Workshops that make boat plugs, furniture, formwork and casting patterns want to print large thermoplastic parts straight from pellets. They need a floor-mounted six-axis arm with a pellet extruder that hangs plumb while it prints. Between prints the same arm must carry other heavy tools on its standard flange.

The maker is a machine builder selling through dealers, whose fitters must install, re-zero and service the arm on site. It is a premium product: accuracy and uptime matter more than first cost, but series parts must still be economical. The maker can cut gear teeth but not grind them, and two fitters with one hoist build each arm.

The arm stands indoors in a fenced cell with pellet dust and runs unattended for days. It must hold its pose when power fails. A separate cabinet controls it.

| Need | Target or limit |
|---|---|
| Yearly volume | 1,500 |
| Payload, print head included | 210 kg, centred up to 250 mm ahead of the flange and 150 mm off its axis |
| Reach, base axis to wrist centre | at least 2,800 mm |
| Turn about the base | full circle, 360° |
| Top speed | 90°/s at base, shoulder and elbow; 150°/s at the wrist |
| Repeatability at the flange | ±0.2 mm |
| Mass with print head | at most 1,400 kg |
| Floor space of the fixed base | within 1,000 x 1,000 mm |
| Plastic output | at least 8 kg/h |
| Melt | up to 230 °C and 10 MPa |
| Tool face | ISO 9409-1, six M10 on a 125 mm circle |
| Pellet supply | 50 mm bore hose, 110 m³/h of air |
| Handling | fork tines of 150 x 60 mm |
| Power | three-phase 400 V |

The designer's answer:

**What the load asks of each axis**

The worst case is 210 kg at full stretch, 465 mm beyond the wrist centre. About the shoulder it gives 210 × 9.81 × 3.24 m = 6,700 N m. I estimate another 7,000 N m for the arm's own weight, so 13,700 N m in all.

| Axis | Holding torque, N m | Drive rated / peak, N m |
|---|---|---|
| A1, base | none from gravity | 5,500 / 12,000 |
| A2, shoulder | 3,700 after balancing | 6,200 / 15,000 |
| A3, elbow | about 5,200 | 5,600 / 12,000 |
| A4, forearm roll | about 1,040 | 1,150 / 2,600 |
| A5, wrist bend | about 1,040 | 1,100 / 2,400 |
| A6, flange | 310 | 850 / 1,500 |

**Reaching out without a giant shoulder**

1. *Proportions.* The shoulder stands 330 mm out from the base axis. The link is 1,350 mm long and the elbow-to-wrist line 1,425 mm. With the link stopped 5° above level, reach is 330 + 1,350 cos 5° + 1,425 = 3,100 mm.

2. *A counterbalance.* Without one, A2 would hold more than twice its rated torque. A coil spring would be bulky at this force, so I use a gas-loaded hydraulic cylinder with a 63 mm bore and 36 mm rod. At full stretch I expect 42 kN on a 0.24 m lever, or 10,000 N m. That needs 200 bar on 2,099 mm². The stroke takes 0.59 litres from the gas, so three accumulators of 0.75 litres, charged to 150 bar, rise to 150 × 2.25 / 1.66 = 203 bar. A quick stroke heats the gas, and in a cell at 45 °C drives it to about 150 × (2.25 / 1.66)^1.7 × 318 / 293 = 273 bar; with two accumulators it would be 380. Cylinder and accumulators are rated for 350 bar, above that peak; a guard against overpressure isn't in the model yet. With nothing on the flange, A2 must then hold the stretched arm down with about 6,800 N m, and with the forearm folded back over the link about 8,800 N m, for a short time more than its rated torque; how long motor and brake bear that has to be worked out, and the force must be tested, warm and after quick strokes too.

3. *Cycloidal reducers on all six axes.* Each brings its own main bearings, so a link screws straight to its output. Plain planetary gear sets would need separate bearings for the tilting load. The main motors are 5.5 kW and the wrist motors 2.5 kW, all with brakes that close when power fails.

4. *Iron castings.* Base, column, link arm, forearm, wrist body and swivel housing are ductile iron. Welded boxes lose at 1,500 a year: each needs fitting and stress relief, while cores form hollow, curved links in one pour. The castings carry 3 mm of machining stock and are drilled in jigs.

**Keeping weight out of the wrist**

5. *Motors behind the elbow.* Moving the three 10 kg wrist motors about 1.3 m forward would add 380 N m at elbow and shoulder. They sit at the back instead and drive through 1,160 mm shafts at up to 3,900 rpm. A steel tube of 34/30 mm would whirl near 4,100 rpm. Carbon fibre should reach about 6,000.

6. *Three drives through one hollow reducer.* Spur pairs turn the A4 input, a tube for A5 and a shaft inside it for A6. Bevel pairs and toothed belts in the two cheeks carry the last two drives onward. Idler gears in the cheeks would need more bearings and an oil bath. A5's peak of 42 N m on a 31.8 mm pulley radius asks 1,320 N, so each strand is set to 700 N. A bridge outside the A5 pulley shares the 1,400 N pull between two bearings.

7. *Bought and home-cut gears.* The wrist's spur gears are catalogue sizes, bought ground. The A1 wheel must surround the cable passage and is no catalogue part, so we hob and harden it with its pinion. Each tooth is cut 0.12 mm thin to allow for hardening. The price is lost motion of 0.24 / 138 / 47 × 3,320 = 0.12 mm at the flange.

**Turning past a full circle**

8. *A trailing stop.* A fixed stop cannot allow 370°. The column's dog therefore pushes a sliding block along two 30 mm rods onto polyurethane buffers.

9. *Cables through the base.* The harness rises through an 88 mm bore, loops beside the link for A2, climbs inside it, and loops again for A3. The head's supply lines run outside, because they belong to the tool.

**Melting pellets beside the flange**

10. *Drive beside the barrel.* A motor and gearbox above the screw would stand 330 mm over the top plate, where the receiver and its lid stand 115 mm. They hang beside the barrel and drive by belt. The motor's 3.2 N m through 20:1 gives 58 N m after a tenth of losses; the 80 N m peak puts 16 × 80,000 / (π × 12³) = 236 MPa in the screw's root. Its fatigue strength there and at the 6 mm pin hole is still to be calculated.

11. *A 20 mm screw at 200 rpm.* Its 2 mm metering channel drags about 3.2 cm³/s, or 11.6 litres an hour before back pressure. I count on 10 kg/h. Heating that by 210 K takes about 1.2 kW; four band heaters give 1.6 kW.

12. *Hot barrel, cool feed.* A steel neck of 24/20 mm, 26 mm long, passes 42 × 138 × 10⁻⁶ × 195 / 0.026 = 43 W. An air-cooled aluminium block must take away this and what the screw's core brings up, or pellets soften in the throat; the air that this needs isn't worked out yet.

13. *Pellets by hose.* The hose slides through three runners and is fast only at the head, so the wrist can draw slack from behind the elbow. Air arrives at 15.6 m/s and leaves through 0.06 m² of filter at 0.5 m/s.

**Making it**

- Castings: iron in core packages, aluminium wrist housing and covers in sand; seats milled, patterns of holes drilled in jigs.
- Shafts, cartridges, thrust housing and barrel: turned; the shafts' bearing seats and the barrel's bore are ground.
- Brackets, hub covers and fork frames: laser-cut, some bent.
- Guide ends, runners, chute, receiver and shells: injection-moulded with 0.6° basic draft; the volume repays the tools.
- Bought: motors, reducers, counterbalance, bearings, ground gears, belts, carbon shafts, heaters and connectors.

**Assembly and dealer service**

1. Lower the column with its A1 reducer onto the base. Screw them together and fit the cable tube from below, then anchor the base.
2. Fit the A2 reducer and motor, hoist on the link arm, and pin the counterbalance.
3. Join the forearm with its A3 reducer.
4. Build the wrist on a bench. Shims set the bevel gears and eccentric idlers tension the belts. Join it to the forearm, then push in the three shafts with their motors.
5. Lay the harness, fill the oil, and set zero at each joint with an 8 mm gauge pin or a two-pin bridge.
6. Add the head and hoses. For service, the screw's cross pin is driven out through two plugged ports and the screw draws out through the barrel.

**Check against the brief**

| Target | Verdict |
|---|---|
| 210 kg payload | holding torques within ratings by estimate, but at A3, A4 and A5 by under a tenth, so not shown until the arm's parts are weighed; to be tested |
| Reach | met, 3,100 mm against 2,800 |
| Full circle | bare arm 370°; missed with the head's floor-fed hoses, which make the controller allow less; before this head is sold, pellet hose and supply conduits must come from above the base axis, which takes headroom in the cell; what carries them, and how high over an arm that can raise its flange to about 3,600 mm, has to be worked out with the buyer; their twist, slack and clearance to the raised arm are to be tested over the full turn |
| Speeds | 100°/s and 172°/s at the slowest axes; to be tested |
| ±0.2 mm | to be tested |
| Mass | met on the 1,187 kg budget, limit 1,400; castings to be weighed |
| Floor space | met, 880 mm of 1,000 over the fork frames |
| 8 kg/h | about 10 expected; to be tested |
| Melt | heaters planned for 260 °C; pressure, throat cooling and bearing life to be tested |
| Tool face | met, six M10 on 125 mm |
| Plumb head | drawn with the flange's axis level and the barrel upright; to be tested along a print |
| Pellet supply | hose fits; separation and filter to be tested; nothing cleans the filter in place, so its life in days unattended must be found, or a cleaner added |
| Fork tines | openings fit, 179 x 73 mm; lifting to be tested |
| 400 V | met by the motors; the cabinet must supply 230 V for the heaters |
| Pose without power | brakes on all six axes; holding to be tested |
| 1,500 a year, premium cost | not costed; the build by two fitters with one hoist is to be timed |

The weak spots are known. At 100°/s the A2 and A3 motors each sustain only 5,500 × 0.8 / 1.75 = 2,500 N m, and at 172°/s A5 sustains 2,500 × 0.8 / 3.0 = 670 N m, so fast moves with the full load stretched out must be short; the motors' overload curves must show how short. An A1 buffer absorbs an estimated 0.9 kJ, but the payload at full reach and speed carries 4.5 kJ. A runaway arm would break through, so before release the stop must be made to hold the loaded arm at full reach and speed without the drive's help, even if a crash costs the stop parts. Over the buffer's 20 mm the payload alone would mean 4,500 / 0.02 = 225 kN; a longer stopping path, and the load that it puts on dog, rods, base and arm, have to be worked out. So do the A2 and A3 stops: at A2 the payload brings 210 × (3.24 × 1.75)² / 2 = 3.4 kJ to a buffer of 44 x 32 mm. The unground A1 pair runs at 11.9 m/s, so its noise and wear need testing. Three required changes are not yet in the model: it still has the A1 stop that a runaway arm would break through, floor-fed hoses to the head, and a counterbalance without a guard against overpressure.

design.py (build123d, millimetres) builds the pieces and their assembly, and ends with product, the parts list, where each made piece names the folder of its shop programs. Part 1 of 6:

FILE: design.py
"""Six-axis arm with a pellet extruder. In each link's frame x points along the reach, y to the arm's left, z up."""

import math
from functools import cache
from typing import NamedTuple

from build123d import *


# ---------------------------------------------------------------- axes and pose
SHOULDER_X, SHOULDER_Z = 330, 645
LINK, ELBOW_OFFSET, FOREARM, HAND = 1350, 115, 1420, 215
TURN, LEAN, DROOP, ROLL = -5, -2, 16, 45  # column; link arm from upright; forearm below level; wrist
BEND = math.degrees(math.atan(math.tan(math.radians(DROOP)) / math.cos(math.radians(ROLL))))  # levels the flange's axis

# ---------------------------------------------------------------- shop sizes
STOCK = 3  # machining stock on castings
EDGE = 0.5  # broken edge
WALL, DRAFT = 3.5, 0.6  # of the mouldings
RISE = math.tan(math.radians(DRAFT))
PLAY, WIDE_PLAY = 0.04, 0.14  # off a spigot that slips into its seat; off one of more than 150, and off a reducer's output
TIGHT, WIDE_TIGHT = 0.012, 0.02  # on a seat that is pressed into a bearing or hub, and off a bearing's bore in its housing; on a seat of more than 30
PITCH = {3: 0.5, 4: 0.7, 5: 0.8, 6: 1, 8: 1.25, 10: 1.5, 12: 1.75, 14: 1.5, 16: 2, 18: 1.5, 24: 3}  # ISO 261
FINE = (14, 18)  # the threads of DIN 906 plugs; the others are coarse
CLEAR = {3: 3.4, 4: 4.5, 5: 5.5, 6: 6.6, 8: 9, 10: 11, 12: 13.5, 16: 17.5, 24: 25}  # ISO 273
HEAD = {3: 5.5, 4: 7, 5: 8.5, 6: 10, 8: 13, 10: 16, 12: 18, 16: 24}  # ISO 4762
SINK = {4: 8, 5: 10, 6: 11, 8: 15, 10: 18, 12: 20, 16: 26}  # DIN 974
KEYS = {14: (5, 5, 3), 15: (5, 5, 3), 18: (6, 6, 3.5), 20: (6, 6, 3.5), 25: (8, 7, 4), 32: (10, 8, 5), 35: (10, 6, 3.5), 50: (10, 6, 3.5)}  # DIN 6885: width, height, depth in the shaft; a low key on the two hollow shafts
BEARINGS = {"6004": (20, 42, 12), "6007": (35, 62, 14), "6201": (12, 32, 10), "61818": (90, 115, 13), "32004": (20, 42, 15), "32005": (25, 47, 15)}
SHIM, FLOAT = 0.5, 0.02  # a shim's nominal thickness: each is picked from 0.1 to 0.9 to the measured gap; on the seat of an outer ring that must slide
DOWEL_ANGLES = (120, 240)  # in a reducer's output
DOWEL, ZERO_PIN, OIL_PLUG = 10, 8, 10  # diameter of a dowel and of the gauge pin that finds an axis's zero; length of an oil plug


class Motor(NamedTuple):
    flange: float
    plate: float
    pilot: float
    pcd: float
    screw: int
    body: float
    corner: float
    stator_end: float
    brake_end: float
    length: float
    shaft: int
    shaft_length: float
    sockets: tuple  # power, signal
    kg: float


class Reducer(NamedTuple):
    flange: float
    plate: float
    pilot: float
    inward: float  # pilot's length from the seat toward the motor
    body: float
    outward: float  # seat to output face
    carrier: float
    race: float  # section of the main bearings
    case_pcd: float
    case_screws: int | tuple  # their number, or their angles
    case_screw: int
    out_pcd: float
    out_screw: int
    out_angles: tuple
    through: bool  # the output's screws pass through the carrier
    shaft: float
    gear: float
    crank_circle: float
    ratio: float
    kg: float


PAIRS, FOURS = (-12, 12), (-33, -11, 11, 33)  # screws about each of a carrier's three posts
MAIN_MOTOR = Motor(180, 20, 130, 200, 12, 160, 36, 150, 215, 245, 32, 58, (40, 23), 26)
WRIST_MOTOR = Motor(108, 14, 80, 126, 8, 104, 27, 130, 190, 215, 20, 36, (23, 17), 10)
SCREW_MOTOR = Motor(86, 12, 60, 100, 6, 84, 21, 115, 165, 195, 14, 30, (17, 12), 4.5)
A1 = Reducer(446, 28, 360, 48, 390, 92, 310, 22, 424, 18, 12, 250, 16, FOURS, False, 130, 140, 226, 47, 85)
A2 = Reducer(424, 30, 336, 40, 364, 80, 290, 20, 400, 24, 12, 206, 16, FOURS, False, 32, 40, 160, 241, 72)
A3 = Reducer(326, 28, 266, 35, 276, 65, 226, 16, 302, 16, 12, 170, 16, FOURS, False, 28, 36, 124, 221, 38)
A4 = Reducer(224, 18, 184, 32, 192, 45, 160, 11, 208, 18, 8, 124, 12, PAIRS, True, 50, 56, 106, 71, 14)
A5 = Reducer(176, 14, 148, 10, 148, 48, 122, 9, 162, tuple(22.5 * (k + 0.5) for k in range(-7, 7)), 6, 92, 10, PAIRS, True, 20, 24, 68, 71, 7.5)
A6 = Reducer(168, 12, 136, 22, 142, 38, 118, 8, 154, 12, 6, 98, 8, PAIRS, False, 18, 22, 60, 57, 6)

# ---------------------------------------------------------------- base
BASE, BASE_CORNER, BASE_PLATE, BASE_TOP = 754, 142, 36, 238
BASE_NECK = [(240, BASE_TOP, 4), (242, 170, 200), (275, 62, 70), (362, BASE_PLATE - 2)]
HAUNCH_R, HAUNCH = 130, [(98, 215), (126, 140, 200), (166, 68, 60), (204, 30)]  # the neck swells toward each corner: the swelling's axis, and its outline
BASE_DECK = (120, 150)
BASE_BACK, BASE_PORT = -384, (170, 76, 62)  # connector face; its opening's width, height and middle
ANCHORS = [(sx * x, sy * y) for x, y in ((332, 232), (145, 345)) for sx in (1, -1) for sy in (1, -1)]
ANCHOR, ANCHOR_Z, FORK_Z = 68, 34, 33
FORK_X, FORK_SCREWS = 211, [(257, 288), (257, 324)]
TUBE, TUBE_BORE, TUBE_TOP, TUBE_FLANGE, TUBE_PCD = 100, 88, 385, 150, 128
TUBE_LEAD = (2, 5)  # depth and length of the taper on the tube's top, which leads the seal's lip on
O_RING, O_GROOVE = (95, 3), (95.2, 23, 27)  # bore and cord, squeezed by a fifth; the groove's diameter and its ends on the tube
STOP_ANGLE, STOP_R, STOP_RODS, STOP_ROD = 170, 293, (162, 206), 30  # the trailing stop's place, and the heights and diameter of its rods
STOP_BLOCK, STOP_TRAVEL, STOP_BUFFER, STOP_EAR = 40, 82, 40, 30  # the dog pushes it ahead, onto a buffer 1 degree past each end of A1
STOP_WIDTH, STOP_Z, STOP_WEB = 62, (138, 234), (236, 256)  # of block and buffers, each of which takes 0.9 kJ at half its height; the web that ties the two ears to the neck
DOG_ANGLE, A1_ZERO_R, DRAIN_ANGLE, DRAIN_Z = -10, 266, 240, 135

# ---------------------------------------------------------------- column
RING, RING_Z, DECK = 492, 242, (350, 370)
POCKET = (28, 34, 22)  # screw pockets of the ring: width, height, height above the rim
DRUM, RECESS, A2_SEAT_Y, A2_FLANGE, A2_MOTOR_Y = 376, 298, -100, 28, 5
SLANT, SLANT_Y = 22, 130  # the drum's face, and where it cuts the A2 axis
SIDE_PAD_Y, TAIL_X, TAIL_TOP, TAIL_Y, TAIL_WALL = 222, -430, 622, (-150, 188), 27
RIB, SKIRT_BLEND, DRUM_ROUND = (-17, 118, 17), 24, 16  # on the drum's front: its angle, its width at the root, its height
SKIRT_ROWS = [(286, 214, -60, 66, 170, 78), (316, 246, -68, 100, 196, 86), (352, 302, -78, 122, 208, 78), (400, 372, -84, 104, 206, 56), (452, 436, -85, 74, 200, 40), (530, 470, -85, 56, 190, 34)]  # height, front, far side, near side at the front and at the back, the corners' reach
SKIRT_ROOM = [(378, 288, -56, 92, 176, 56), (400, 322, -56, 84, 178, 44), (452, 384, -56, 56, 178, 34), (468, 392, -56, 50, 178, 30)]
A1_MODULE, A1_TEETH, A1_GEAR_Z = 3, (20, 92), (316, 342)
A1_MOTOR_X = -A1_MODULE * sum(A1_TEETH) / 2
BALANCER_X, BALANCER_Y, CRANK, EYE, EAR, PIN = -400, -202, 250, 28, 26, 25
EYE_BEARING, EYE_RIM = (47, 18, 40.7), (72, 24)  # GEH25 spherical plain bearing: outside, outer ring's width, sphere; the eye round it
BALANCER_FLOOR, PISTON, STROKE = 64, 20, 315  # the link arm meets its forward buffer at 286 of the stroke
BUFFER, BUFFER_R, FINGER, BUFFER_GAP = 44, 246, 134, 10  # the stop finger's angle behind the link arm; finger to buffer at the range's ends
A2_RANGE, A3_RANGE = (-140, -5), (-120, 168)
A2_OIL_Y, A2_DRAIN = -49, (462, 488)
HARNESS, CLAMP_HEIGHT = 38, 32  # the bundle to the A3 to A6 motors, and its height in a clamp

# ---------------------------------------------------------------- link arm: height, far side, near side; then for its front and its back the far flat, the ridge and its y, and the near flat; the corners' reach
LINK_ROWS = [(0, -367, -156, 154, 166, -246, 222, 154, 166, -246, 222, 26), (45, -367, -155, 156, 165, -247, 217, 151, 163, -246, 217, 26), (110, -367, -150, 165, 162, -256, 188, 134, 156, -247, 192, 27),
             (190, -367, -140, 168, 158, -272, 112, 108, 152, -249, 126, 28), (270, -367, -137, 160, 158, -285, 66, 88, 148, -251, 86, 28), (370, -366, -138, 144, 153, -290, 56, 78, 141, -251, 77, 27),
             (520, -362, -139, 122, 141, -286, 54, 73, 133, -250, 73, 25), (680, -353, -139, 94, 130, -270, 54, 70, 127, -246, 70, 23), (850, -342, -139, 70, 121, -250, 56, 66, 121, -240, 66, 21),
             (1100, -328, -141, 60, 114, -235, 60, 62, 114, -235, 62, 20), (1230, -321, -168, 62, 114, -244, 62, 62, 114, -244, 62, 20), (1360, -314, -222, 58, 106, -268, 58, 58, 106, -268, 58, 16)]
LINK_ROOM = [(60, -340, -222, 104, 116, -280, 104, 90, 104, -280, 90, 14), (150, -349, -208, 140, 140, -270, 116, 92, 128, -262, 104, 18), (260, -351, -184, 142, 142, -284, 72, 78, 132, -254, 78, 21),
             (370, -351, -153, 131, 138, -288, 48, 69, 125, -251, 68, 21), (520, -348, -153, 112, 126, -284, 46, 64, 118, -250, 64, 20), (680, -339, -153, 86, 115, -269, 46, 61, 112, -246, 61, 18),
             (850, -328, -153, 62, 106, -250, 48, 57, 106, -240, 57, 16), (1060, -316, -156, 53, 100, -236, 52, 53, 100, -236, 53, 15), (1170, -309, -205, 49, 98, -257, 49, 49, 98, -257, 49, 14),
             (1290, -302, -246, 36, 72, -274, 36, 36, 72, -274, 36, 9)]
FOOT_HUB = [(220, -134, 3), (220, -174, 16), (194, -202), (144, -210), (144, -368 - STOCK, 3)]
FOOT_FACE, FOOT_ROOM, TOP_FACE, TOP_ROOM, HUB_FLOOR = -368, 256, -324, 204, 25
LINK_WINDOWS, LINK_WINDOW_Y, WINDOW_FACES, WINDOW = (400, 1040), -250, (-146, -120), (68, 118)
HOLDERS_Z = (510, 1040)

# ---------------------------------------------------------------- forearm: place, half width, bottom, top, share of the flats, corner radius
FOREARM_ROWS = [(-230 - STOCK, 131, 6, 254, .93, 18), (-120, 124, 2, 258, .86, 24), (60, 118, 0, 258, .7, 30), (300, 123, 6, 254, .58, 32), (560, 124, 8, 248, .55, 36),
                (700, 126, 5, 250, .56, 60), (790, 130, 3, 254, .56, 95), (868, 124, 4, 242, .56, 100)]
FOREARM_ROOM = [(-212, 108, 22, 238, .92, 16), (-120, 98, 16, 246, .9, 18), (60, 96, 14, 246, .78, 22), (200, 104, 15, 245, .68, 24), (300, 112, 16, 244, .57, 24), (560, 113, 18, 238, .54, 28),
                (700, 114, 16, 238, .55, 52), (850, 108, 18, 226, .55, 84)]
FOREARM_BACK, A3_SEAT_Y, A3_MOTOR_Y, FOREARM_PAD_Y = -230, -150, 114, 132
PADS_X, PAD, PAD_TOP = (112, 578), (130, 76), 297
NECK, NECK_BORE, NOSE_FLANGE, LOBE, HAND_HOLE = 200, 186, 28, (52, 68), (40, 56)  # the neck bulges round each drive shaft, and is open over its coupling
A3_BUFFER_R, A3_BUFFER_Y, A3_BUFFER_GAP, A3_ZERO_R = 300, -134, 21, 225  # the link arm meets a buffer 2 degrees past each end of the range
A3_OIL_Y, A3_OIL_ANGLES = -112, (202.5, 292.5)
A3_WALL_Y, SLEEVE, SLEEVE_SEAL = -111, 50, (65, 8)  # the wall that keeps the oil in; the sleeve for the motor on the A2 and A3 reducers, and the seal on it

# ---------------------------------------------------------------- wrist, measured from its centre
FOREARM_END, PLATE_FRONT, A4_SEAT, HOUSING, PLATE_SPIGOT = -388, -370, -245, 230, 195
SPUR_MODULE, SPUR_TEETH, SPUR_WIDTH, PINION_BORE = 2, (26, 48), 18, 25
SPUR_R = SPUR_MODULE * sum(SPUR_TEETH) / 2
DRIVE_ANGLE, SPUR_X = {"A4": 90, "A5": 210, "A6": 330}, {"A4": -320, "A5": -342, "A6": -366}
GEAR_WALL, PINION_END, WHEEL_ROOM, PINION_ROOM = -298, -422, 108, 62
THRUST_WASHER, WHEEL_WASHER = (62, 3.9), (44, 2)  # between the A4 and the A5 wheel; over the end of the A5 tube and its wheel
DRIVE_TUBE, COUPLING = (30, 34), (40, 30, 16)  # carbon tube, which whirls at 6,000 rpm and runs at 3,900; a jaw coupling's diameter, hub and gap
CROSS_X, CHEEK, CHEEK_TAIL, FORK_GAP, NEAR_FACE, FAR_FACE = -127, 198, 108, 88, 78, -119
WRIST_NECK, DOME, DOME_Y, COVER, BELT_ROOM, CHEEK_ROUND = 170, 180, 138, 25, 30, 15
NECK_ROWS = [(-178, 0, 85, 85), (-164, -8, 88, 73), (-150, -16, 90, 58), (-138, -19, 90, 51), (-120, -19, 88, 48)]  # place, middle, half width and half height
NEAR_COVER_ROWS = [(-STOCK, 99, -127, 54), (14, 98, -127, 53), (27, 95, -126, 50), (35, 93, -118, 50), (40, 92, -86, 60), (46, 91, -42, 75), (52, 89, -18, 82), (57, 85, -12, 81), (DOME_Y - NEAR_FACE, 78, -12, 74)]  # height, radius, and the place and radius of the tail
FAR_COVER_ROWS = [(-STOCK, 99, -127, 54), (16, 97, -127, 53), (33, 82, -124, 46), (41, 73, -96, 42), (48, 67, -46, 46), (57, 61, -8, 56)]
COVER_SCREWS = [(-98, 63), (-98, -63)] + [(93.5 * math.cos(math.radians(a)), 93.5 * math.sin(math.radians(a))) for a in (0, 108, -108)]
SPIGOT, SPIGOT_FLANGE, SPIGOT_PCD, NEAR_RECESS = 56, 90, 72, 15  # of side hub, near cartridge and A6 cartridge, which one kind of shim fits
CARTRIDGE, FAR_CARTRIDGE, LUGS, LUG, LUG_RECESS = 96, 52, (57, 50), (15, 8), (-92, 104, 16)  # the far cartridge; radius and angle of its two lugs, their width and thickness; place, diameter and depth of their recess
BEVEL_COLLAR, GREASE_RING, END_WASHER = (26, 2), 0.3, (26, 3)  # between a bevel wheel and its bearing; thickness of a Nilos ring; the washer that clamps a pulley
BRIDGE, BRIDGE_PILOT, BRIDGE_PCD, BRIDGE_ANGLES = (104, 44), (73, 80, 2.5), 92, (-70, -25, 25, 70)  # carries the A5 input's second bearing, outside the pulley; the ring on the cap that centres it
SWIVEL_HUB, SWIVEL_WIDTH, TOOL_FLANGE = 124, 80, (160, 22)
A6_SEAT = HAND - TOOL_FLANGE[1] - A6.outward
SMALL_BEVEL, LARGE_BEVEL = (2.5, 20, 11, 14, 36), (3.5, 24, 15, 35, 60)  # module, teeth, face, bore, apex to back
WRIST_PULLEY, HEAD_PULLEY, PULLEY_BOSS = (8, 25, 22, 1.6), (8, 36, 22, 1.4), 3  # pitch, teeth, width, pitch diameter over the outside
ROLLER, ROLLER_HUB, ECCENTRIC = (8, 22, 22, 1.6), 26, 4  # a toothed idler inside each belt, which is thus never bent backwards
WRIST_ROLLER, HEAD_ROLLER = (63, 15), (57.5, 60)  # its place from the first pulley, along and across the span, when the belt is taut
A5_PAD, A5_PAD_Z, A5_ZERO = (25, 4), 54, (72, 24)  # the swivel housing meets a pad just past each end of A5; place of the zero pin
A4_SEAL, A5_SEAL, A6_SEAL, CENTRE_SEAL = (58, 72, 8), (25, 35, 7), (32, 47, 7), (50, 62, 7)  # DIN 3760, on the reducers' input shafts
CROSS_SEAL = (BEVEL_COLLAR[0], 36, 7)  # between the two bearings of each shaft that leads from a bevel room to a belt
TOOL_PCD, TOOL_PILOT = 125, 80  # ISO 9409-1-125-6-M10
SHELL, SHELL_X, SHELL_LIFT, SHELL_GAP = 268, (-560, -184), 13, 0.6  # half of a gap that the screws never close

# ---------------------------------------------------------------- hose guide, on the forearm
RAIL, RAIL_X = (8, 140), (-150, 790)
GUIDE, GUIDE_WALL, GUIDE_X, GUIDE_Y, GUIDE_Z = 140, 5, (-60, 502), 10, 402
CONDUIT, CONDUIT_TIP, CONDUIT_KNEE, CONDUIT_END = 80, 54, 690, (1225, -100, 288)  # NW70 and NW48
CONDUIT_WAY, NOSE_COLLAR, NOSE_LENGTH, BAND = CONDUIT + 0.6, 148, (200, 233), (160, 52)  # the nose over its foot and in all; diameter and width of the band at each end of the tube
PROTECTORS = ((CONDUIT, 112, 64), (CONDUIT_TIP, 80, 46))  # bore, diameter, length
HOSE_CUP, CUP, CUP_FLANGE, CUP_PCD = (-98, 306, 272), (132, 84), 156, 176  # the middle of its flange; its size across the flats, and its depth
STRAP_LUG, TIE = (40, 102), (7.6, 1.5)  # width and height of the lug on each end of the guide; section of a cable tie
HOSE_TIES = [(100, -8, 544), (729, -74, 479), (943, -72, 453)]  # where the pellet hose is tied to the guide tube, the nose and the conduit
RUNNER = (64, 4, 16)  # bore, wall and width of the ring inside each tie, through which the hose slides

# ---------------------------------------------------------------- print head, from the tool flange
MOUNT, TOP_PLATE = 20, (150, 162)
HEAD_X, BARREL_Y, BELT_SPAN = 72, 78, 115
DRIVE_Y = BARREL_Y - BELT_SPAN
FEED_BLOCK, FEED_Z, THRUST_HOUSING, THRUST_PCD, THRUST_SPIGOT = 76, (-3, 62), 75, 65, 56
SPINDLE_SEALS, SEAL_SLEEVE = ((38, 50, 7), (30, 50, 7)), 12  # DIN 3760, under and over the thrust bearings; length of the hardened sleeve in the upper one
CHAMBER, PORT_WIDTH, PORT_Z = 40, 30, (16, 55)  # pellets lie all round the screw, over a hardened funnel
BARREL, BORE, BARREL_Z, BARREL_PCD, NOZZLE_TIP, NOZZLE_BORE = 34, 20, (FEED_Z[0], -292), 54, -335, 6
BARREL_FLANGE, HEAT_BREAK, BARREL_SPIGOT = (68, 12), (24, 26), 2.9  # diameter and length; the neck lets about 40 W up to the flange, which the air-cooled feed block keeps under 65 C
FLIGHT_LEAD, FLIGHT_LAND, ROOT = 20, 3, (12, 16)  # lead, land, and the root of the feed and the metering zone
FLIGHT_Z = (-268, -188, -68, 53)  # the tip, and the top of the metering, the compression and the feed zone
GEARBOX, GEARBOX_LENGTH, GEARBOX_RATIO, GEARBOX_PCD = 80, 135, 20, 70
OUTLET, RECEIVER, RECEIVER_BACK, FUNNEL, CHUTE = (206, 36), (116, 90, 112), -28, (30, 70), (36, 50)  # the funnel's front at its floor, and its height; the chute at its foot and its top
FILTER, FILTER_NECK, FILTER_AT = (80, 66), (66, 20), (22, 71)  # the cartridge behind the receiver, its neck, and its place on the far wall

# ---------------------------------------------------------------- frames of the links
F0 = Rot(0, 0, -90)
F1 = F0 * Rot(0, 0, TURN)
F2 = F1 * Pos(SHOULDER_X, 0, SHOULDER_Z) * Rot(0, LEAN, 0)
F3 = F2 * Pos(0, 0, LINK) * Rot(0, DROOP - LEAN, 0)
W3 = F3 * Pos(FOREARM, 0, ELBOW_OFFSET)
F4 = W3 * Rot(-ROLL, 0, 0)
F5 = F4 * Rot(0, -BEND, 0)
F6 = Location(Plane((F5 * Pos(HAND, 0, 0)).position, x_dir=F5.x_axis.direction, z_dir=(0, 0, 1)))

X, Y, Z = Vector(1, 0, 0), Vector(0, 1, 0), Vector(0, 0, 1)
CUT = Mode.SUBTRACT


# ================================================================ sketches and features
def polar(r, angle):
    return r * math.cos(math.radians(angle)), r * math.sin(math.radians(angle))


def on(way, x=0, y=0, z=0):
    """The plane through a point that looks along a way."""
    return Plane((x, y, z), x_dir=Y if abs(way.X) > 0.99 else X - way * way.X, z_dir=way)


def spoke(plane, angle):
    """The plane turned about its normal, so that its x lies along a radius."""
    return Plane(plane.origin, plane.from_local_coords(polar(1, angle)) - plane.origin, plane.z_dir)


def outward(plane, angle):
    """The plane that looks along a radius of another."""
    return on(spoke(plane, angle).x_dir, *plane.origin)


def ring(plane, pcd, angles):
    """Points on a pitch circle: at the angles given, or so many evenly, half a step off the plane's x."""
    angles = [(k + 0.5) * 360 / angles for k in range(angles)] if isinstance(angles, int) else angles
    return [plane.from_local_coords(polar(pcd / 2, a)) for a in angles]


def thirds(angles, start=60):
    return [start + 120 * k + a for k in range(3) for a in angles]


def outline(points):
    """A face through points (x, y) or (x, y, corner radius)."""
    at, corners = [Vector(p[0], p[1]) for p in points], []
    for k, p in enumerate(points):
        back, ahead = (at[k - 1] - at[k]).normalized(), (at[(k + 1) % len(at)] - at[k]).normalized()
        r, half = p[2] if len(p) > 2 else 0, math.radians(back.get_angle(ahead)) / 2
        corners.append([at[k] + back * r / math.tan(half), at[k] + (back + ahead).normalized() * r * (1 / math.sin(half) - 1), at[k] + ahead * r / math.tan(half)] if r else [at[k]])
    edges = []
    for here, there in zip(corners, corners[1:] + corners[:1]):
        edges += [Edge.make_three_point_arc(*here)] if len(here) > 1 else []
        edges += [Edge.make_line(here[-1], there[0])] if (here[-1] - there[0]).length > 1e-6 else []
    return Face(Wire(edges))


def rectangle(x0, y0, x1, y1, r=0):
    return outline([(x0, y0, r), (x1, y0, r), (x1, y1, r), (x0, y1, r)])


def hull(*circles):
    """The face inside a band round circles (x, y, radius), listed anticlockwise."""
    normals = [math.atan2(b[1] - a[1], b[0] - a[0]) - math.acos((a[2] - b[2]) / math.dist(a[:2], b[:2])) for a, b in zip(circles, circles[1:] + circles[:1])]
    rim = lambda c, t: Vector(c[0] + c[2] * math.cos(t), c[1] + c[2] * math.sin(t))
    edges = []
    for k, c in enumerate(circles):
        start, end = normals[k - 1], normals[k]
        edges += [Edge.make_three_point_arc(rim(c, start), rim(c, start + (end - start) % math.tau / 2), rim(c, end)), Edge.make_line(rim(c, end), rim(circles[(k + 1) % len(circles)], end))]
    return Face(Wire(edges))


def oval(width, length):
    return hull((0, (width - length) / 2, width / 2), (0, (length - width) / 2, width / 2))


def lathe(profile, plane=Plane.XY, mode=Mode.ADD):
    """Revolves (radius, height) points about the plane's normal."""
    return revolve(Plane(plane.origin, plane.x_dir, -plane.y_dir) * outline(profile), Axis(plane.origin, plane.z_dir), mode=mode)


def slab(face, plane, start, end, mode=Mode.ADD, taper=0):
    """Extrudes a face from one height over the plane to another."""
    return extrude(plane.offset(start) * face, abs(end - start), dir=plane.z_dir * math.copysign(1, end - start), mode=mode, taper=taper)


def rod(d, start, end, plane=Plane.XY, mode=Mode.ADD):
    return slab(Face(Wire.make_circle(d / 2)), plane, start, end, mode)


def cone(d, start, end, plane=Plane.XY, mode=Mode.ADD, draft=DRAFT):
    """A rod that narrows from its start by the draft."""
    return lathe([(0, start), (d / 2, start), (d / 2 - abs(end - start) * math.tan(math.radians(draft)), end), (0, end)], plane, mode)


def rods(d, length, points, way, mode=CUT):
    """A pattern of round holes or bosses that run from their points against the way."""
    add([Solid.make_cylinder(d / 2, length, on(-way, *p)) for p in points], mode=mode)


def steps(start, *rows, edge=EDGE, inside=False):
    """A turned contour from rows (diameter, end), with its standing edges broken."""
    way, points, z = -1 if inside else 1, [], start
    for k, (d, end) in enumerate(rows):
        for other, at, sign in ((k - 1, z, 1), (k + 1, end, -1)):
            proud = way * (d - rows[other][0]) / 2 if 0 <= other < len(rows) else math.inf
            points += [(d / 2 - way * edge, at), (d / 2, at + sign * edge)][::sign] if edge and proud > edge + 0.3 else [(d / 2, at)]
        z = end
    return points


def collar(bore, d, start, end, plane=Plane.XY, mode=Mode.ADD, edge=EDGE):
    return lathe(steps(start, (d, end), edge=edge) + steps(start, (bore, end), edge=edge, inside=True)[::-1], plane, mode)


def eased(rows, count):
    """Rows at even steps, on curves through the given ones that don't overshoot."""
    rates = [[(v - u) / (b[0] - a[0]) for u, v in zip(a, b)] for a, b in zip(rows, rows[1:])]
    slopes = [rates[0], *([2 * p * q / (p + q) if p * q > 0 else 0 for p, q in zip(a, b)] for a, b in zip(rates, rates[1:])), rates[-1]]
    for i in range(count):
        s = rows[0][0] + (rows[-1][0] - rows[0][0]) * i / (count - 1)
        k = min(sum(r[0] <= s for r in rows), len(rows) - 1) - 1
        h = rows[k + 1][0] - rows[k][0]
        t = (s - rows[k][0]) / h
        yield [(1 + 2 * t) * (1 - t) ** 2 * a + t * (1 - t) ** 2 * h * p + t * t * (3 - 2 * t) * b + t * t * (t - 1) * h * q for a, b, p, q in zip(rows[k], rows[k + 1], slopes[k], slopes[k + 1])]


def lofted(section, rows, plane=Plane.XY, count=16):
    """A smooth body along the plane's normal. Each row is a height and the sizes that the section takes there."""
    return Solid.make_loft([plane.offset(s) * section(*sizes).outer_wire() for s, *sizes in eased(rows, count)])


def six_sided(half, low, high, flat, r):
    """A link's section with round corners. The flats have 2 degrees of draft from the middle."""
    fall = half * flat * math.tan(math.radians(2))
    side = [(half * flat, low + fall, r), (half, (low + high) / 2, r), (half * flat, high - fall, r)]
    return outline([(0, low), *side, (0, high), *[(-a, b, c) for a, b, c in side[::-1]]])


def softened(points):
    """A face through corners (x, y, reach), each of which a curve rounds off over its reach along both sides."""
    at = [Vector(x, y) for x, y, _ in points]
    bends = [[p + (at[k - 1] - p).normalized() * points[k][2], p, p + (at[(k + 1) % len(at)] - p).normalized() * points[k][2]] for k, p in enumerate(at)]
    return Face(Wire([edge for here, there in zip(bends, bends[1:] + bends[:1]) for edge in (Edge.make_bezier(*here), Edge.make_line(here[2], there[0]))]))


class Cut(NamedTuple):
    """A machined feature at some points, cut against its way. kind: face, seat, room, hole, ream, sink, tap, or pocket inside circles."""
    kind: str
    way: Vector
    at: list
    d: float
    depth: float = 0
    inner: float = 0  # the diameter that is open already
    top: float = 0  # how far metal may stand over the points
    lead: float = 0
    circles: tuple = ()
    slope: float = 45  # of the lead-in, from the axis
    drilled: float = 0  # the depth of a drilling that goes on behind a thread
    point: float = 140  # of the drill


def face(way, at, d, inner=0, top=STOCK + 1):
    return Cut("face", way, at, d, 0, inner, top)


def seat(way, at, d, depth, inner=0, lead=1, top=0):
    return Cut("seat", way, at, d, depth, inner, top, lead)


def holes(way, at, screw, depth, top=0):
    return Cut("hole", way, at, CLEAR[screw], depth, top=top)


def sinks(way, at, screw, depth, top=0):
    return Cut("sink", way, at, SINK[screw], depth, top=top)


def taps(way, at, screw, depth):
    return Cut("tap", way, at, screw, depth)


def oil_port(plane, r, plug, drilled):
    """The thread for a taper plug, so far out along the plane's normal, and the drilling from it into a reducer's oil."""
    return Cut("tap", plane.z_dir, [plane.offset(r).origin], plug, OIL_PLUG + 3, top=1, drilled=drilled, point=118)


def zero_hole(way, at, depth):
    """One of the two reamed holes of a joint. A gauge pin through both, or a two-pin bridge across them, gives the controller its zero."""
    return Cut("ream", way, [at], ZERO_PIN, depth, top=1, drilled=depth, point=118)


def dowel_holes(way, at, depth=11):
    return Cut("ream", way, at, DOWEL, depth)


def keyway(shaft, middle, length):
    """The seat of a DIN 6885 A key on a shaft along z, on its +x side."""
    width, _, depth = KEYS[shaft]
    return Cut("pocket", X, [(shaft / 2, 0, middle)], width, depth, top=0.5, circles=((0, (width - length) / 2, width / 2), (0, (length - width) / 2, width / 2)))


def drill_depth(cut):
    return cut.drilled or cut.depth + (2 * PITCH[cut.d] if cut.kind == "tap" else 1 if cut.kind == "ream" else 0)


def drill_size(cut):
    return round(cut.d - (PITCH[cut.d] if cut.kind == "tap" else 0.2 if cut.kind == "ream" else 0), 2)


def machine(cuts):
    """Takes the machined features out of the part that is being built."""
    for c in cuts.values():
        r, low, point = c.d / 2, -c.depth, 1 / math.tan(math.radians(c.point / 2))
        if c.kind == "pocket":
            tool = Solid.extrude(Pos(0, 0, low) * hull(*c.circles), Z * (c.depth + c.top))
        else:
            core = drill_size(c) / 2
            floor = [(0, -drill_depth(c) - core * point), (core, -drill_depth(c))] + [(core, low), (r, low)] * (c.kind != "hole") if c.kind in ("hole", "tap", "ream") else [(0, low), (r, low)]
            mouth = [(r, -c.lead / math.tan(math.radians(c.slope))), (r + c.lead, 0), (0, 0)] if c.lead else [(r, c.top), (0, c.top)]
            tool = Solid.revolve(Plane.XZ * outline(list(dict.fromkeys(floor + mouth))), 360, Axis.Z)
        add([tool.moved(on(c.way, *p).location) for p in c.at], mode=CUT)


def case_ring(r, plane):
    return ring(plane, r.case_pcd, r.case_screws)


def output_ring(r, plane):
    return ring(plane, r.out_pcd, thirds(r.out_angles))


def dowel_ring(r, plane):
    return ring(plane, r.out_pcd, DOWEL_ANGLES[:2 if r in (A5, A6) else 1])


def motor_seat(name, m, plane, bore, wall):
    """Pilot and four threads for a servomotor, round a shaft hole that is open already."""
    way, at = plane.z_dir, [plane.origin]
    return {f"{name} pilot": seat(way, at, m.pilot, 5, bore), f"{name} threads": taps(way, ring(plane, m.pcd, 4), m.screw, min(wall, 2 * m.screw))}


# ================================================================ castings
FORK_PLACES = [(sx * x, sy * y, FORK_Z) for x, y in FORK_SCREWS for sx in (1, -1) for sy in (1, -1)]
PORT_SCREWS = [(BASE_BACK, y, BASE_PORT[2] + z) for y in (-98, 98) for z in (-32, 32)]
EARTH_SCREW = (BASE_BACK, 98, BASE_PORT[2])
STOP_PLANE, STOP_FORK = Plane.XZ.rotated((0, 0, STOP_ANGLE)), STOP_TRAVEL + STOP_BLOCK / 2 + STOP_BUFFER
DRAIN, ZERO_LUG = outward(on(Z, z=DRAIN_Z), DRAIN_ANGLE), spoke(Plane.XY, DOG_ANGLE - 90)
BASE_CUTS = {
    "feet": face(-Z, [(x, y, 0) for x, y in ANCHORS], 66),
    "carrier spot faces": sinks(-Z, output_ring(A1, on(-Z, z=BASE_DECK[0] + 1)), 16, 0, top=3),
    "tube face": face(-Z, [(0, 0, BASE_DECK[0] + 1)], TUBE_FLANGE + 4, 90, 3),
    "tube threads": taps(-Z, ring(on(-Z, z=BASE_DECK[0] + 1), TUBE_PCD, 3), 6, 12),
    "carrier face": face(Z, [(0, 0, BASE_DECK[1] + 4)], A1.carrier + 34, A1.carrier - 8),
    "carrier seat": seat(Z, [(0, 0, BASE_DECK[1] + 4)], A1.carrier, 4, 90),
    "tube seat": seat(-Z, [(0, 0, BASE_DECK[0] + 1)], TUBE, 33, 92, 2)._replace(slope=30),  # the O-ring comes in from below
    "dowel hole": dowel_holes(Z, dowel_ring(A1, on(Z, z=BASE_DECK[1]))),
    "oil drain": oil_port(DRAIN, 266, 18, 206),
    "sump hole": Cut("hole", Z, [(*polar(60, DRAIN_ANGLE), BASE_DECK[1])], 10, BASE_DECK[1] - DRAIN_Z),
    "zero hole": zero_hole(Z, ZERO_LUG.from_local_coords((A1_ZERO_R, 0, BASE_TOP - 2)), 23),
    **{f"stop bores {side}": Cut("ream", STOP_PLANE.z_dir * side, [STOP_PLANE.from_local_coords((STOP_R, z, (STOP_FORK + STOP_EAR) * side)) for z in STOP_RODS], STOP_ROD, STOP_EAR + 2) for side in (1, -1)},
    "carrier holes": holes(Z, output_ring(A1, on(Z, z=BASE_DECK[1])), 16, 31),
    "anchor spot faces": Cut("sink", Z, [(x, y, ANCHOR_Z) for x, y in ANCHORS], 48, top=6),
    "anchor holes": holes(Z, [(x, y, ANCHOR_Z) for x, y in ANCHORS], 24, ANCHOR_Z + 1),
    "fork faces": face(Z, [(sx * 246, sy * 318, FORK_Z) for sx in (1, -1) for sy in (1, -1)], 136, top=16),
    "fork threads": taps(Z, FORK_PLACES, 12, 20),
    "connector threads": taps(-X, PORT_SCREWS, 6, 14),
    "earth thread": taps(-X, [EARTH_SCREW], 6, 14),
}


@cache
def base_body():
    half, corner, tip = BASE / 2, BASE / 2 - BASE_CORNER, STOP_R + STOP_WIDTH / 2 + 1
    with BuildPart() as p:
        slab(outline([(*tuple(Vector(a, b).rotate(Axis.Z, 90 * k))[:2], 20) for k in range(4) for a, b in ((half, -corner), (half, corner))]), Plane.XY, 4, BASE_PLATE, taper=3)
        fillet(p.edges().group_by(Axis.Z)[-1], 6)
        lathe([(0, BASE_TOP), *BASE_NECK, (BASE_NECK[-1][0], 20), (0, 20)])
        for axis in ring(Plane.XY, 2 * HAUNCH_R, 4):
            lathe([(0, HAUNCH[0][1]), *HAUNCH, (0, HAUNCH[-1][1])], on(Z, *axis))
        slab(outline([(-114, 4), (114, 4), (110, 116, 14), (-110, 116, 14)]), on(X), BASE_BACK, -230)  # connector housing
        for x, y in ANCHORS:
            lathe([(0, -STOCK), (28, -STOCK), (30, 6), (0, 6)], on(Z, x, y))
        for side in (1, -1):
            slab(outline([(140, 110), (tip, STOP_Z[0] - 4, 12), (tip, BASE_TOP - 2, 12), (140, BASE_TOP - 2)]), STOP_PLANE, STOP_FORK * side, (STOP_FORK + STOP_EAR) * side)
        slab(rectangle(STOP_WEB[0], STOP_Z[0] - 10, STOP_WEB[1], BASE_TOP - 2), STOP_PLANE, -STOP_FORK - 1, STOP_FORK + 1)
        slab(hull((232, 0, 20), (A1_ZERO_R, 0, 14)), ZERO_LUG, BASE_TOP - 23, BASE_TOP - 2)
        rod(30, 236, 266, DRAIN)
    return p.part


@cache
def base_hollow():
    with BuildPart() as p:
        lathe([(0, -10), (302, -10), (300, 10), (245, 52, 50), (222, BASE_DECK[0], 25), (0, BASE_DECK[0])])
        rod(92, 100, 200)
        lathe([(0, BASE_DECK[1] + STOCK), (A1.carrier / 2 - 3, BASE_DECK[1] + STOCK), (A1.carrier / 2 - 3, BASE_DECK[1] + 4 + STOCK), (A1.carrier / 2 + 12, BASE_DECK[1] + 4 + STOCK), (A1.carrier / 2 + 15, BASE_DECK[1]),
               (225, BASE_DECK[1], 12), (228, BASE_TOP + 10), (0, BASE_TOP + 10)])
        slab(rectangle(-BASE_PORT[0] / 2, BASE_PORT[2] - BASE_PORT[1] / 2, BASE_PORT[0] / 2, BASE_PORT[2] + BASE_PORT[1] / 2, 12), on(X), BASE_BACK - 10, -190)
    return p.part


def make_base():
    with BuildPart() as p:
        add(base_body())
        add(base_hollow(), mode=CUT)
        machine(BASE_CUTS)
    return p.part


def shoulder(way, y):
    return on(way, SHOULDER_X, y, SHOULDER_Z)


def pin_cuts(x, z):
    """The fork of a balancer pin: reamed in line, with a face and a thread for the pin's head."""
    outer = BALANCER_Y - EYE / 2 - 2 - EAR
    return {"pin face": Cut("sink", -Y, [(x, outer, z)], 50, top=STOCK + 1), "pin bore": Cut("ream", -Y, [(x, outer, z)], PIN, EYE + 2 * EAR + 8),
            "pin thread": taps(-Y, [(x, outer, z + 19)], 5, 10)}


def fork_ears(shape):
    for side in (1, -1):
        slab(shape, Plane.XZ, -BALANCER_Y + side * (EYE / 2 + 2), -BALANCER_Y + side * (EYE / 2 + 2 + EAR + 2 * (side > 0)))


BUFFER_ANGLES = {side: FINGER - end + side * BUFFER_GAP for end, side in zip(A2_RANGE, (1, -1))}
BUFFERS = ring(shoulder(-Y, A2_SEAT_Y), 2 * BUFFER_R, list(BUFFER_ANGLES.values()))
A2_ZERO, = ring(shoulder(-Y, A2_SEAT_Y - STOCK), 2 * BUFFER_R, [FINGER + 90])
COLUMN_CLAMP = (BALANCER_X, BALANCER_Y - EYE / 2 - 2 - EAR / 2, SHOULDER_Z + 51)
CONVERTER_SCREWS = [(TAIL_X + 16, y, TAIL_TOP) for y in (74, 142)]
SIDE_SCREWS = [Vector(x, SIDE_PAD_Y, z) for x in (-6, 70) for z in (468, 544)]
COLUMN_CUTS = {
    "ring face": face(-Z, [(0, 0, RING_Z)], RING + 4, A1.pilot - 8),
    "A1 seat": seat(-Z, [(0, 0, RING_Z)], A1.pilot, A1.inward + 2, A1.pilot - 6),
    "A1 threads": taps(-Z, case_ring(A1, on(-Z, z=RING_Z)), A1.case_screw, POCKET[2] + 4),
    "motor face": Cut("pocket", Z, [(A1_MOTOR_X, 0, DECK[1])], 20, top=STOCK + 1, circles=((-82, -80, 20), (82, -80, 20), (82, 80, 20), (-82, 80, 20))),
    **motor_seat("A1 motor", MAIN_MOTOR, on(Z, A1_MOTOR_X, 0, DECK[1]), 72, 24),
    "seal face": face(Z, [(0, 0, DECK[1])], 140, 100),
    "seal seat": seat(Z, [(0, 0, DECK[1])], TUBE + 20, 12, 106),
    "bracket face": face(Z, [(TAIL_X + 16, 108, TAIL_TOP)], 140),
    "bracket threads": taps(Z, CONVERTER_SCREWS, 8, 16),
    "flange face": face(-Y, [shoulder(Y, A2_SEAT_Y).origin], A2.flange + 6, A2.pilot - 8),
    "buffer cups": Cut("sink", -Y, BUFFERS, BUFFER + 0.5, top=31),
    "A2 seat": seat(-Y, [shoulder(Y, A2_SEAT_Y).origin], A2.pilot, A2.inward + 2, A2.pilot - 6),
    "A2 threads": taps(-Y, case_ring(A2, shoulder(-Y, A2_SEAT_Y)), A2.case_screw, A2_FLANGE + 4),
    "buffer threads": taps(-Y, BUFFERS, 16, 21),
    **pin_cuts(BALANCER_X, SHOULDER_Z),
    "recess face": face(Y, [shoulder(Y, A2_MOTOR_Y).origin], 250, 54),
    **motor_seat("A2 motor", MAIN_MOTOR, shoulder(Y, A2_MOTOR_Y), 56, 24),
    "A2 seal seat": seat(Y, [shoulder(Y, A2_MOTOR_Y - 5).origin], SLEEVE_SEAL[0], SLEEVE_SEAL[1] + 2, 56),
    "side spot faces": Cut("sink", Y, SIDE_SCREWS, 30, 1, top=1),
    "side threads": taps(Y, [at - Y for at in SIDE_SCREWS], 16, 20),
    "A1 oil filler": oil_port(on(Z, 20, 112), DECK[1] - 2, 18, 20),
    "A2 oil filler": oil_port(on(Z, SHOULDER_X, A2_OIL_Y, SHOULDER_Z), DRUM / 2, 18, 30),
    "A2 oil drain": oil_port(on(X, 0, A2_OIL_Y, A2_DRAIN[1]), A2_DRAIN[0], 18, 109),
    "A1 zero hole": zero_hole(-Z, (*polar(A1_ZERO_R, DOG_ANGLE), RING_Z + 1), 20),
    "A2 zero hole": zero_hole(-Y, A2_ZERO, 16),
    "clamp thread": taps(Z, [COLUMN_CLAMP], 8, 13),
}


def column_drum():
    """The drum round the A2 motor, with a rib on its front. Its slanted face bends back into the side pad."""
    rise, (angle, width, height) = math.tan(math.radians(SLANT)), RIB
    plan = outline([(-100, -200), (600, -200), (600, SLANT_Y - (600 - SHOULDER_X) * rise), (SHOULDER_X - (SIDE_PAD_Y - SLANT_Y) / rise, SIDE_PAD_Y, 90), (-100, SIDE_PAD_Y)])
    plane = outward(shoulder(-Y, 0), angle)
    with BuildPart() as rib:
        slab(rectangle(-150, -width / 2, 36, width / 2, 26), Plane(plane.origin, Y, plane.z_dir), DRUM / 2 - 16, DRUM / 2 + height, taper=24)
        fillet(rib.faces().sort_by(Axis(plane.origin, plane.z_dir))[-1].edges(), 8)
    with BuildPart() as p:
        slab(hull((SHOULDER_X + 3, SHOULDER_Z, DRUM / 2 - 3), (SHOULDER_X, SHOULDER_Z + 3, DRUM / 2 - 3), (30, 530, 76), (20, 430, 66), (190, 456, 86)), Plane.XZ, 190, -300)
        slab(plan, Plane.XY, 300, 900, Mode.INTERSECT)
        front = p.faces().filter_by(lambda f: f.normal_at().Y > 0.9)
        fillet([e for e in p.edges() if sum(e in f.edges() for f in front) == 1], DRUM_ROUND)
        add(rib.part)
        fillet(p.edges(Select.NEW), 10)
        split(bisect_by=on(Y, y=A2_SEAT_Y + 10))
        add(column_well(), mode=CUT)
    return p.part


def column_well():
    """The room for the harness, in front of the A1 motor."""
    return Solid.extrude(Pos(0, 0, DECK[1] - 2) * rectangle(-100, -200, 104, TAIL_Y[1] - TAIL_WALL, 30), Z * 600)


def column_tail():
    with BuildPart() as p:
        slab(outline([(60, 340), (60, 650), (TAIL_X, TAIL_TOP - 3, 16), (TAIL_X, 474, 40), (-215, 424, 110), (-140, 340)]), Plane.XZ, -TAIL_Y[0], -TAIL_Y[1])
        fillet([e for e in p.edges() if e.center().Y in TAIL_Y and e.center().X < 59 and e.center().Z > 341], 13)
        slab(rectangle(TAIL_X + 30, TAIL_Y[0] + TAIL_WALL, 100, TAIL_Y[1] - TAIL_WALL, 24), Plane.XY, 300, 700, CUT)
    return p.part


def skirt_section(front, far, near, back, reach):
    return softened([(front, far, 0.5 * reach), (front, near, reach), (70, back, 0.6 * reach), (-20, back, 24), (-20, far, 24)])


def column_foot():
    """The ring, with the skirt that sweeps forward and up into the drum, and the ledge to lift it by."""
    with BuildPart() as p:
        lathe([(0, RING_Z - STOCK), (RING / 2, RING_Z - STOCK), (RING / 2, 340, 40), (RING / 2 - 22, DECK[1] - 2, 20), (0, DECK[1] - 2)])
        add(lofted(skirt_section, SKIRT_ROWS, count=12))
        fillet(p.edges(Select.NEW), SKIRT_BLEND)
        add(column_well(), mode=CUT)
    with BuildPart() as ledge:
        slab(outline([(40, 150), (20, 226, 30), (-120, RING / 2, 200), (-196, RING / 2, 14), (-202, 206, 14), (-130, 150)]), Plane.XY, 332, 360)
        fillet(ledge.edges().filter_by(lambda e: e.bounding_box().size.Z < 1 and e.center().Y > 160), 9)
    return p.part + ledge.part

@cache
def column_casting():
    axis = (SHOULDER_X, SHOULDER_Z)
    with BuildPart() as p:
        for body in (column_foot(), column_drum(), column_tail()):
            add(body)
        lathe([(0, A2_SEAT_Y - STOCK), (A2.flange / 2 + 1, A2_SEAT_Y - STOCK), (A2.flange / 2 + 1, A2_SEAT_Y + A2_FLANGE, 6), (DRUM / 2 + 2, A2_SEAT_Y + A2_FLANGE, 9), (DRUM / 2 - 7, A2_SEAT_Y + A2_FLANGE + 26), (0, A2_SEAT_Y + A2_FLANGE + 26)], shoulder(Y, 0))
        for (x, _, z), (side, angle) in zip(BUFFERS, BUFFER_ANGLES.items()):
            slab(hull((*axis, 120), (x, z, 28)), Plane.XZ, -A2_SEAT_Y + STOCK, -A2_SEAT_Y - A2_FLANGE + 2)
            rod(BUFFER, A2_SEAT_Y, A2_SEAT_Y + 36, on(Y, x, 0, z))
            horn, back = spoke(on(-Y, x, A2_SEAT_Y, z), angle), [(26, 12 * side, 6), (17, 50 * side, 42), (-44, 92 * side, 3)]  # takes the blow behind the buffer; its screw only keeps it there
            slab(outline([(-26, 12 * side, 3), *back]), horn, 0, 30)
            slab(outline([(-70, 0), *back, (-70, 96 * side)]), horn, 2 - A2_FLANGE, STOCK)
        slab(hull((*axis, 100), (A2_ZERO.X, A2_ZERO.Z, 15)), Plane.XZ, -A2_ZERO.Y, -A2_ZERO.Y - 24)
        rod(30, 390, A2_DRAIN[0], on(X, 0, A2_OIL_Y, A2_DRAIN[1]))
        slab(rectangle(TAIL_X + 3, 54, TAIL_X + 29, 160, 8), Plane.XY, TAIL_TOP - 16, TAIL_TOP + STOCK)
        fork_ears(hull((BALANCER_X, SHOULDER_Z, 38), (BALANCER_X - 8, 530, 26), (BALANCER_X + 20, 530, 26)))
        rod(22, -24, 0, on(Z, *COLUMN_CLAMP))
        slab(rectangle(BALANCER_X - 26, 508, BALANCER_X + 58, 560, 18), Plane.XZ, 240, 136)
        slab(rectangle(A1_MOTOR_X - 100, -98, 0, 98, 26), Plane.XY, 338, DECK[1] + STOCK)
        rod(136, 360, DECK[1] + STOCK)
        slab(outline([(220, -50), (292, -24, 10), (292, 24, 10), (220, 50)]), spoke(Plane.XY, DOG_ANGLE), RING_Z + 1, RING_Z + 20)  # stop dog
        lathe([(0, 200), (A1.pilot / 2 - STOCK, 200), (A1.pilot / 2 - STOCK, 308), (206, 314, 6), (206, DECK[0], 14), (0, DECK[0])], mode=CUT)
        rod(106, 340, 380, mode=CUT)
        rod(72, 311, 380, on(Z, A1_MOTOR_X), CUT)
        for k in range(A1.case_screws):
            slab(rectangle(-POCKET[0] / 2, RING_Z + POCKET[2], POCKET[0] / 2, RING_Z + POCKET[2] + POCKET[1], 4), on(X).rotated((0, 0, (k + 0.5) * 360 / A1.case_screws)), A1.case_pcd / 2 - 10, RING / 2 + 2, CUT)
        lathe([(0, -120), (A2.pilot / 2 - STOCK, -120), (A2.pilot / 2 - STOCK, A2_SEAT_Y + A2.inward + 14, 8), (80, A2_MOTOR_Y - 32), (28, A2_MOTOR_Y - 24), (28, A2_MOTOR_Y + STOCK), (122, A2_MOTOR_Y + STOCK), (124, A2_MOTOR_Y - 4),
               (RECESS / 2, A2_MOTOR_Y - 4, 12), (RECESS / 2, 300), (0, 300)], shoulder(Y, 0), CUT)
        slab(rectangle(86, SHOULDER_Z - 52, 150, SHOULDER_Z + 52, 20), on(X), 90, 220, CUT)  # way for the A2 plugs
        slab(outline([(8, 140), (130, 140), (130, 180, 12), (90, 190, 12), (8, 190, 12)]), Plane.XY, 396, 590, CUT)  # cored out behind the side pad
        add(lofted(skirt_section, SKIRT_ROOM, count=6).split(on(X, 60)) - shoulder(Y, -200) * Solid.make_cylinder(DRUM / 2 - 4, 500), mode=CUT)
        for low, high, toe in ((-50, 46, 300), (40, 150, 215)):  # cored out behind the drum
            slab(outline([(90, 392), (min(toe, 245), 392, 12), (toe + 30, 460), (SHOULDER_X, 640), (90, 640)]) - Pos(*axis) * Face(Wire.make_circle(DRUM / 2 - 4)), Plane.XZ, -low, -high, CUT)
    return p.part


def make_column():
    with BuildPart() as p:
        add(column_casting())
        machine(COLUMN_CUTS)
    return p.part


FOOT_Y, TOP_Y = A2_SEAT_Y - A2.outward, A3_SEAT_Y - A3.outward
CRANK_AT = polar(CRANK, 180 + LEAN)
WINDOW_PLANES = [on(X, x, LINK_WINDOW_Y, z) for x, z in zip(WINDOW_FACES, LINK_WINDOWS)]
HOLDER_FACES = [(0, -368, HOLDERS_Z[0]), (0, -338, HOLDERS_Z[1])]
FINGER_PLANE, LINK_CLAMP, A3_ZERO = Plane.XZ.rotated((0, -FINGER, 0)), (-70, -368, 190), (0, -139, LINK - A3_ZERO_R)


def hub_cuts(name, r, z, inner_face, outer_face, room):
    return {f"{name} face": face(Y, [(0, inner_face + 4, z)], r.carrier + 22, r.carrier - 8),
            f"{name} seat": seat(Y, [(0, inner_face + 4, z)], r.carrier, 4, 96),
            f"{name} holes": holes(Y, output_ring(r, on(Y, 0, inner_face, z)), r.out_screw, HUB_FLOOR + 4),
            f"{name} dowel hole": dowel_holes(Y, dowel_ring(r, on(Y, 0, inner_face, z))),
            f"{name} spot faces": sinks(-Y, output_ring(r, on(-Y, 0, inner_face - HUB_FLOOR, z)), r.out_screw, 0, top=STOCK + 1),
            f"{name} rim": face(-Y, [(0, outer_face, z)], room + 44, room - 4),
            f"{name} cover threads": taps(-Y, ring(on(-Y, 0, outer_face, z), room + 14, 4), 6, 12)}


LINK_CUTS = {**hub_cuts("foot", A2, 0, FOOT_Y, FOOT_FACE, FOOT_ROOM), **hub_cuts("top", A3, LINK, TOP_Y, TOP_FACE, TOP_ROOM), **pin_cuts(*CRANK_AT),
             "holder faces": face(-Y, HOLDER_FACES, 76), "holder threads": taps(-Y, [(x, y, z + dz) for x, y, z in HOLDER_FACES for dz in (-20, 20)], 8, 14),
             "clamp thread": taps(-Y, [LINK_CLAMP], 8, 13), "A2 zero hole": zero_hole(-Y, FINGER_PLANE.from_local_coords((0, BUFFER_R, 166)), 60), "A3 zero hole": zero_hole(Y, A3_ZERO, 14)}


def link_section(far, near, *sizes):
    *sides, reach = sizes
    front, back = ([(way * flat, far, reach), (way * ridge, y, 1.6 * reach), (way * hub, near, reach)] for way, (flat, ridge, y, hub) in ((1, sides[:4]), (-1, sides[4:])))
    return softened(front + back[::-1])


@cache
def link_body():
    """It bellies out toward the front, and sweeps into the flange of its foot."""
    top_hub = [(0, TOP_Y + 4 + STOCK), (122, TOP_Y + 4 + STOCK), (130, TOP_Y - 10, 14), (127, TOP_FACE + 16, 30), (117, TOP_FACE - STOCK, 3), (0, TOP_FACE - STOCK)]
    with BuildPart() as p:
        add(lofted(link_section, LINK_ROWS, count=31))
        revolve(link_section(*LINK_ROWS[0][1:]).split(on(X)), Axis.Y, 180)
        lathe([(0, FOOT_HUB[0][1]), *FOOT_HUB, (0, FOOT_HUB[-1][1])], on(Y))
        lathe([(0, TOP_Y - 2), (A3.flange / 2 + 8, TOP_Y - 2, 20), (A3.flange / 2 + 40, -120), (0, -120)], on(Y, z=LINK), CUT)
        lathe(top_hub, on(Y, z=LINK))
        fork_ears(hull((*CRANK_AT, 38), (-90, -4, 84)))  # crank of the balancer
        slab(outline([(-38, 196), (38, 196), (16, BUFFER_R + 14, 6), (-16, BUFFER_R + 14, 6)]), FINGER_PLANE, 138, 166)  # meets a buffer just past each end of the range
        slab(rectangle(-14, BUFFER_R - 22, 14, BUFFER_R + 13, 6), FINGER_PLANE, 108, 142)
        for way, place in ((-Y, LINK_CLAMP), (Y, A3_ZERO)):
            lathe([(0, 0), (12, 0), (15, -18), (0, -18)], on(way, *place))
        for x, y, z in HOLDER_FACES:
            lathe([(0, STOCK), (32, STOCK), (38, -16), (0, -16)], on(-Y, x, y, z))
        for window in WINDOW_PLANES:
            slab(oval(WINDOW[0] + 20, WINDOW[1] + 20), window, 0, 44)
    return p.part


@cache
def link_hollow():
    with BuildPart() as p:
        add(lofted(link_section, LINK_ROOM, count=24))
        lathe([(0, TOP_Y - 16), (A3.flange / 2 + 18, TOP_Y - 16, 32), (A3.flange / 2 + 55, -120), (0, -120)], on(Y, z=LINK), CUT)  # keeps a wall behind the A3 reducer's relief
        for r, z, inner, outer, room in ((A2, 0, FOOT_Y, FOOT_FACE, FOOT_ROOM), (A3, LINK, TOP_Y, TOP_FACE, TOP_ROOM)):
            floor = inner - HUB_FLOOR - 2
            rod(room + 6, floor, inner, on(Y, z=z), CUT)  # keeps the floor whole under the screws
            lathe([(0, outer - 12), (room / 2, outer - 12), (room / 2, floor, 3), (50, floor), (50, inner + STOCK), (r.carrier / 2 - STOCK, inner + STOCK), (r.carrier / 2 - STOCK, inner + 12), (0, inner + 12)], on(Y, z=z))
        lathe([(0, FOOT_Y + 4 + STOCK), (153, FOOT_Y + 4 + STOCK), (155, FOOT_Y + 2), (188, FOOT_Y + 2, 6), (192, -148), (212, -148, 3), (212, -124), (0, -124)], on(Y))
        for window in WINDOW_PLANES:
            slab(oval(*WINDOW), window, -14, 60)  # ways of the harness
    return p.part


def make_link_arm():
    with BuildPart() as p:
        add(link_body())
        add(link_hollow(), mode=CUT)
        machine(LINK_CUTS)
    return p.part


def along_wrist(way, x, angle=None):
    """A plane on the A4 axis of the forearm, or on one of the three drive shafts."""
    y, z = polar(SPUR_R, angle) if angle is not None else (0, 0)
    return on(way, x, y, ELBOW_OFFSET + z)


NOSE_X = FOREARM + FOREARM_END
LONG_ANGLES, SHORT_ANGLES = thirds((-40, -20, 20, 40), DRIVE_ANGLE["A4"]), range(30, 360, 60)  # of the A4 case's screws: those that go through into the forearm, and those that end in the wrist housing
A3_BUFFERS = ring(on(-Y, y=A3_BUFFER_Y), 2 * A3_BUFFER_R, [180 + A3_RANGE[1] + A3_BUFFER_GAP, 180 + A3_RANGE[0] - A3_BUFFER_GAP])
A3_OIL = [outward(on(-Y, y=A3_OIL_Y), angle) for angle in A3_OIL_ANGLES]
FOREARM_CLAMP = (-200, -20, 0)
BRACKET_SCREWS = [(352, FOREARM_PAD_Y, z) for z in (78, 126)]
CUP_SCREWS = [(x, FOREARM_PAD_Y, 160) for x in (-188, -136)]
RAIL_SCREWS = [(x + dx, 0, PAD_TOP) for x in PADS_X for dx in (-42, 42)]
FOREARM_CUTS = {
    "flange face": face(-Y, [(0, A3_SEAT_Y, 0)], A3.flange + 10, A3.pilot - 8),
    "A3 seat": seat(-Y, [(0, A3_SEAT_Y, 0)], A3.pilot, A3.inward + 1, A3.pilot - 6),
    "seal face": face(-Y, [(0, A3_WALL_Y + 1, 0)], 84, 54, top=3),
    "seal seat": seat(-Y, [(0, A3_WALL_Y + 1, 0)], *SLEEVE_SEAL, 56),
    "A3 threads": taps(-Y, case_ring(A3, on(-Y, y=A3_SEAT_Y)), A3.case_screw, 22),
    "motor face": face(Y, [(0, A3_MOTOR_Y, 0)], 246, 62, top=14),
    **motor_seat("A3 motor", MAIN_MOTOR, on(Y, y=A3_MOTOR_Y), 64, 22),
    "bracket pads": face(Y, [(352, FOREARM_PAD_Y, 102), (-162, FOREARM_PAD_Y, 160)], 104),
    "bracket threads": taps(Y, BRACKET_SCREWS + CUP_SCREWS, 8, 14),
    "rail pads": face(Z, [(x, 0, PAD_TOP) for x in PADS_X], 156),
    "rail threads": taps(Z, RAIL_SCREWS, 10, 20),
    "back face": face(-X, [(FOREARM_BACK, 0, 130)], 350),
    **{k: v for name, a in DRIVE_ANGLE.items() for k, v in motor_seat(f"{name} motor", WRIST_MOTOR, along_wrist(-X, FOREARM_BACK, a), COUPLING[0] + 8, 20).items()},
    "nose face": face(X, [along_wrist(X, NOSE_X).origin], HOUSING + 6, NECK_BORE - 4),
    "nose seat": seat(X, [along_wrist(X, NOSE_X).origin], NECK_BORE + 6, 5, NECK_BORE),
    "nose threads": taps(X, ring(along_wrist(X, NOSE_X), A4.case_pcd, LONG_ANGLES), A4.case_screw, 22),
    "buffer cups": Cut("sink", -Y, A3_BUFFERS, BUFFER + 0.5, top=31),
    "buffer threads": taps(-Y, A3_BUFFERS, 16, 21),
    **{f"oil port {k + 1}": oil_port(plane, A3.flange / 2 + 5, 14, 44) for k, plane in enumerate(A3_OIL)},
    "zero hole": zero_hole(Y, (0, -94, -A3_ZERO_R), 41),
    "clamp thread": taps(-Z, [FOREARM_CLAMP], 8, 13),
}
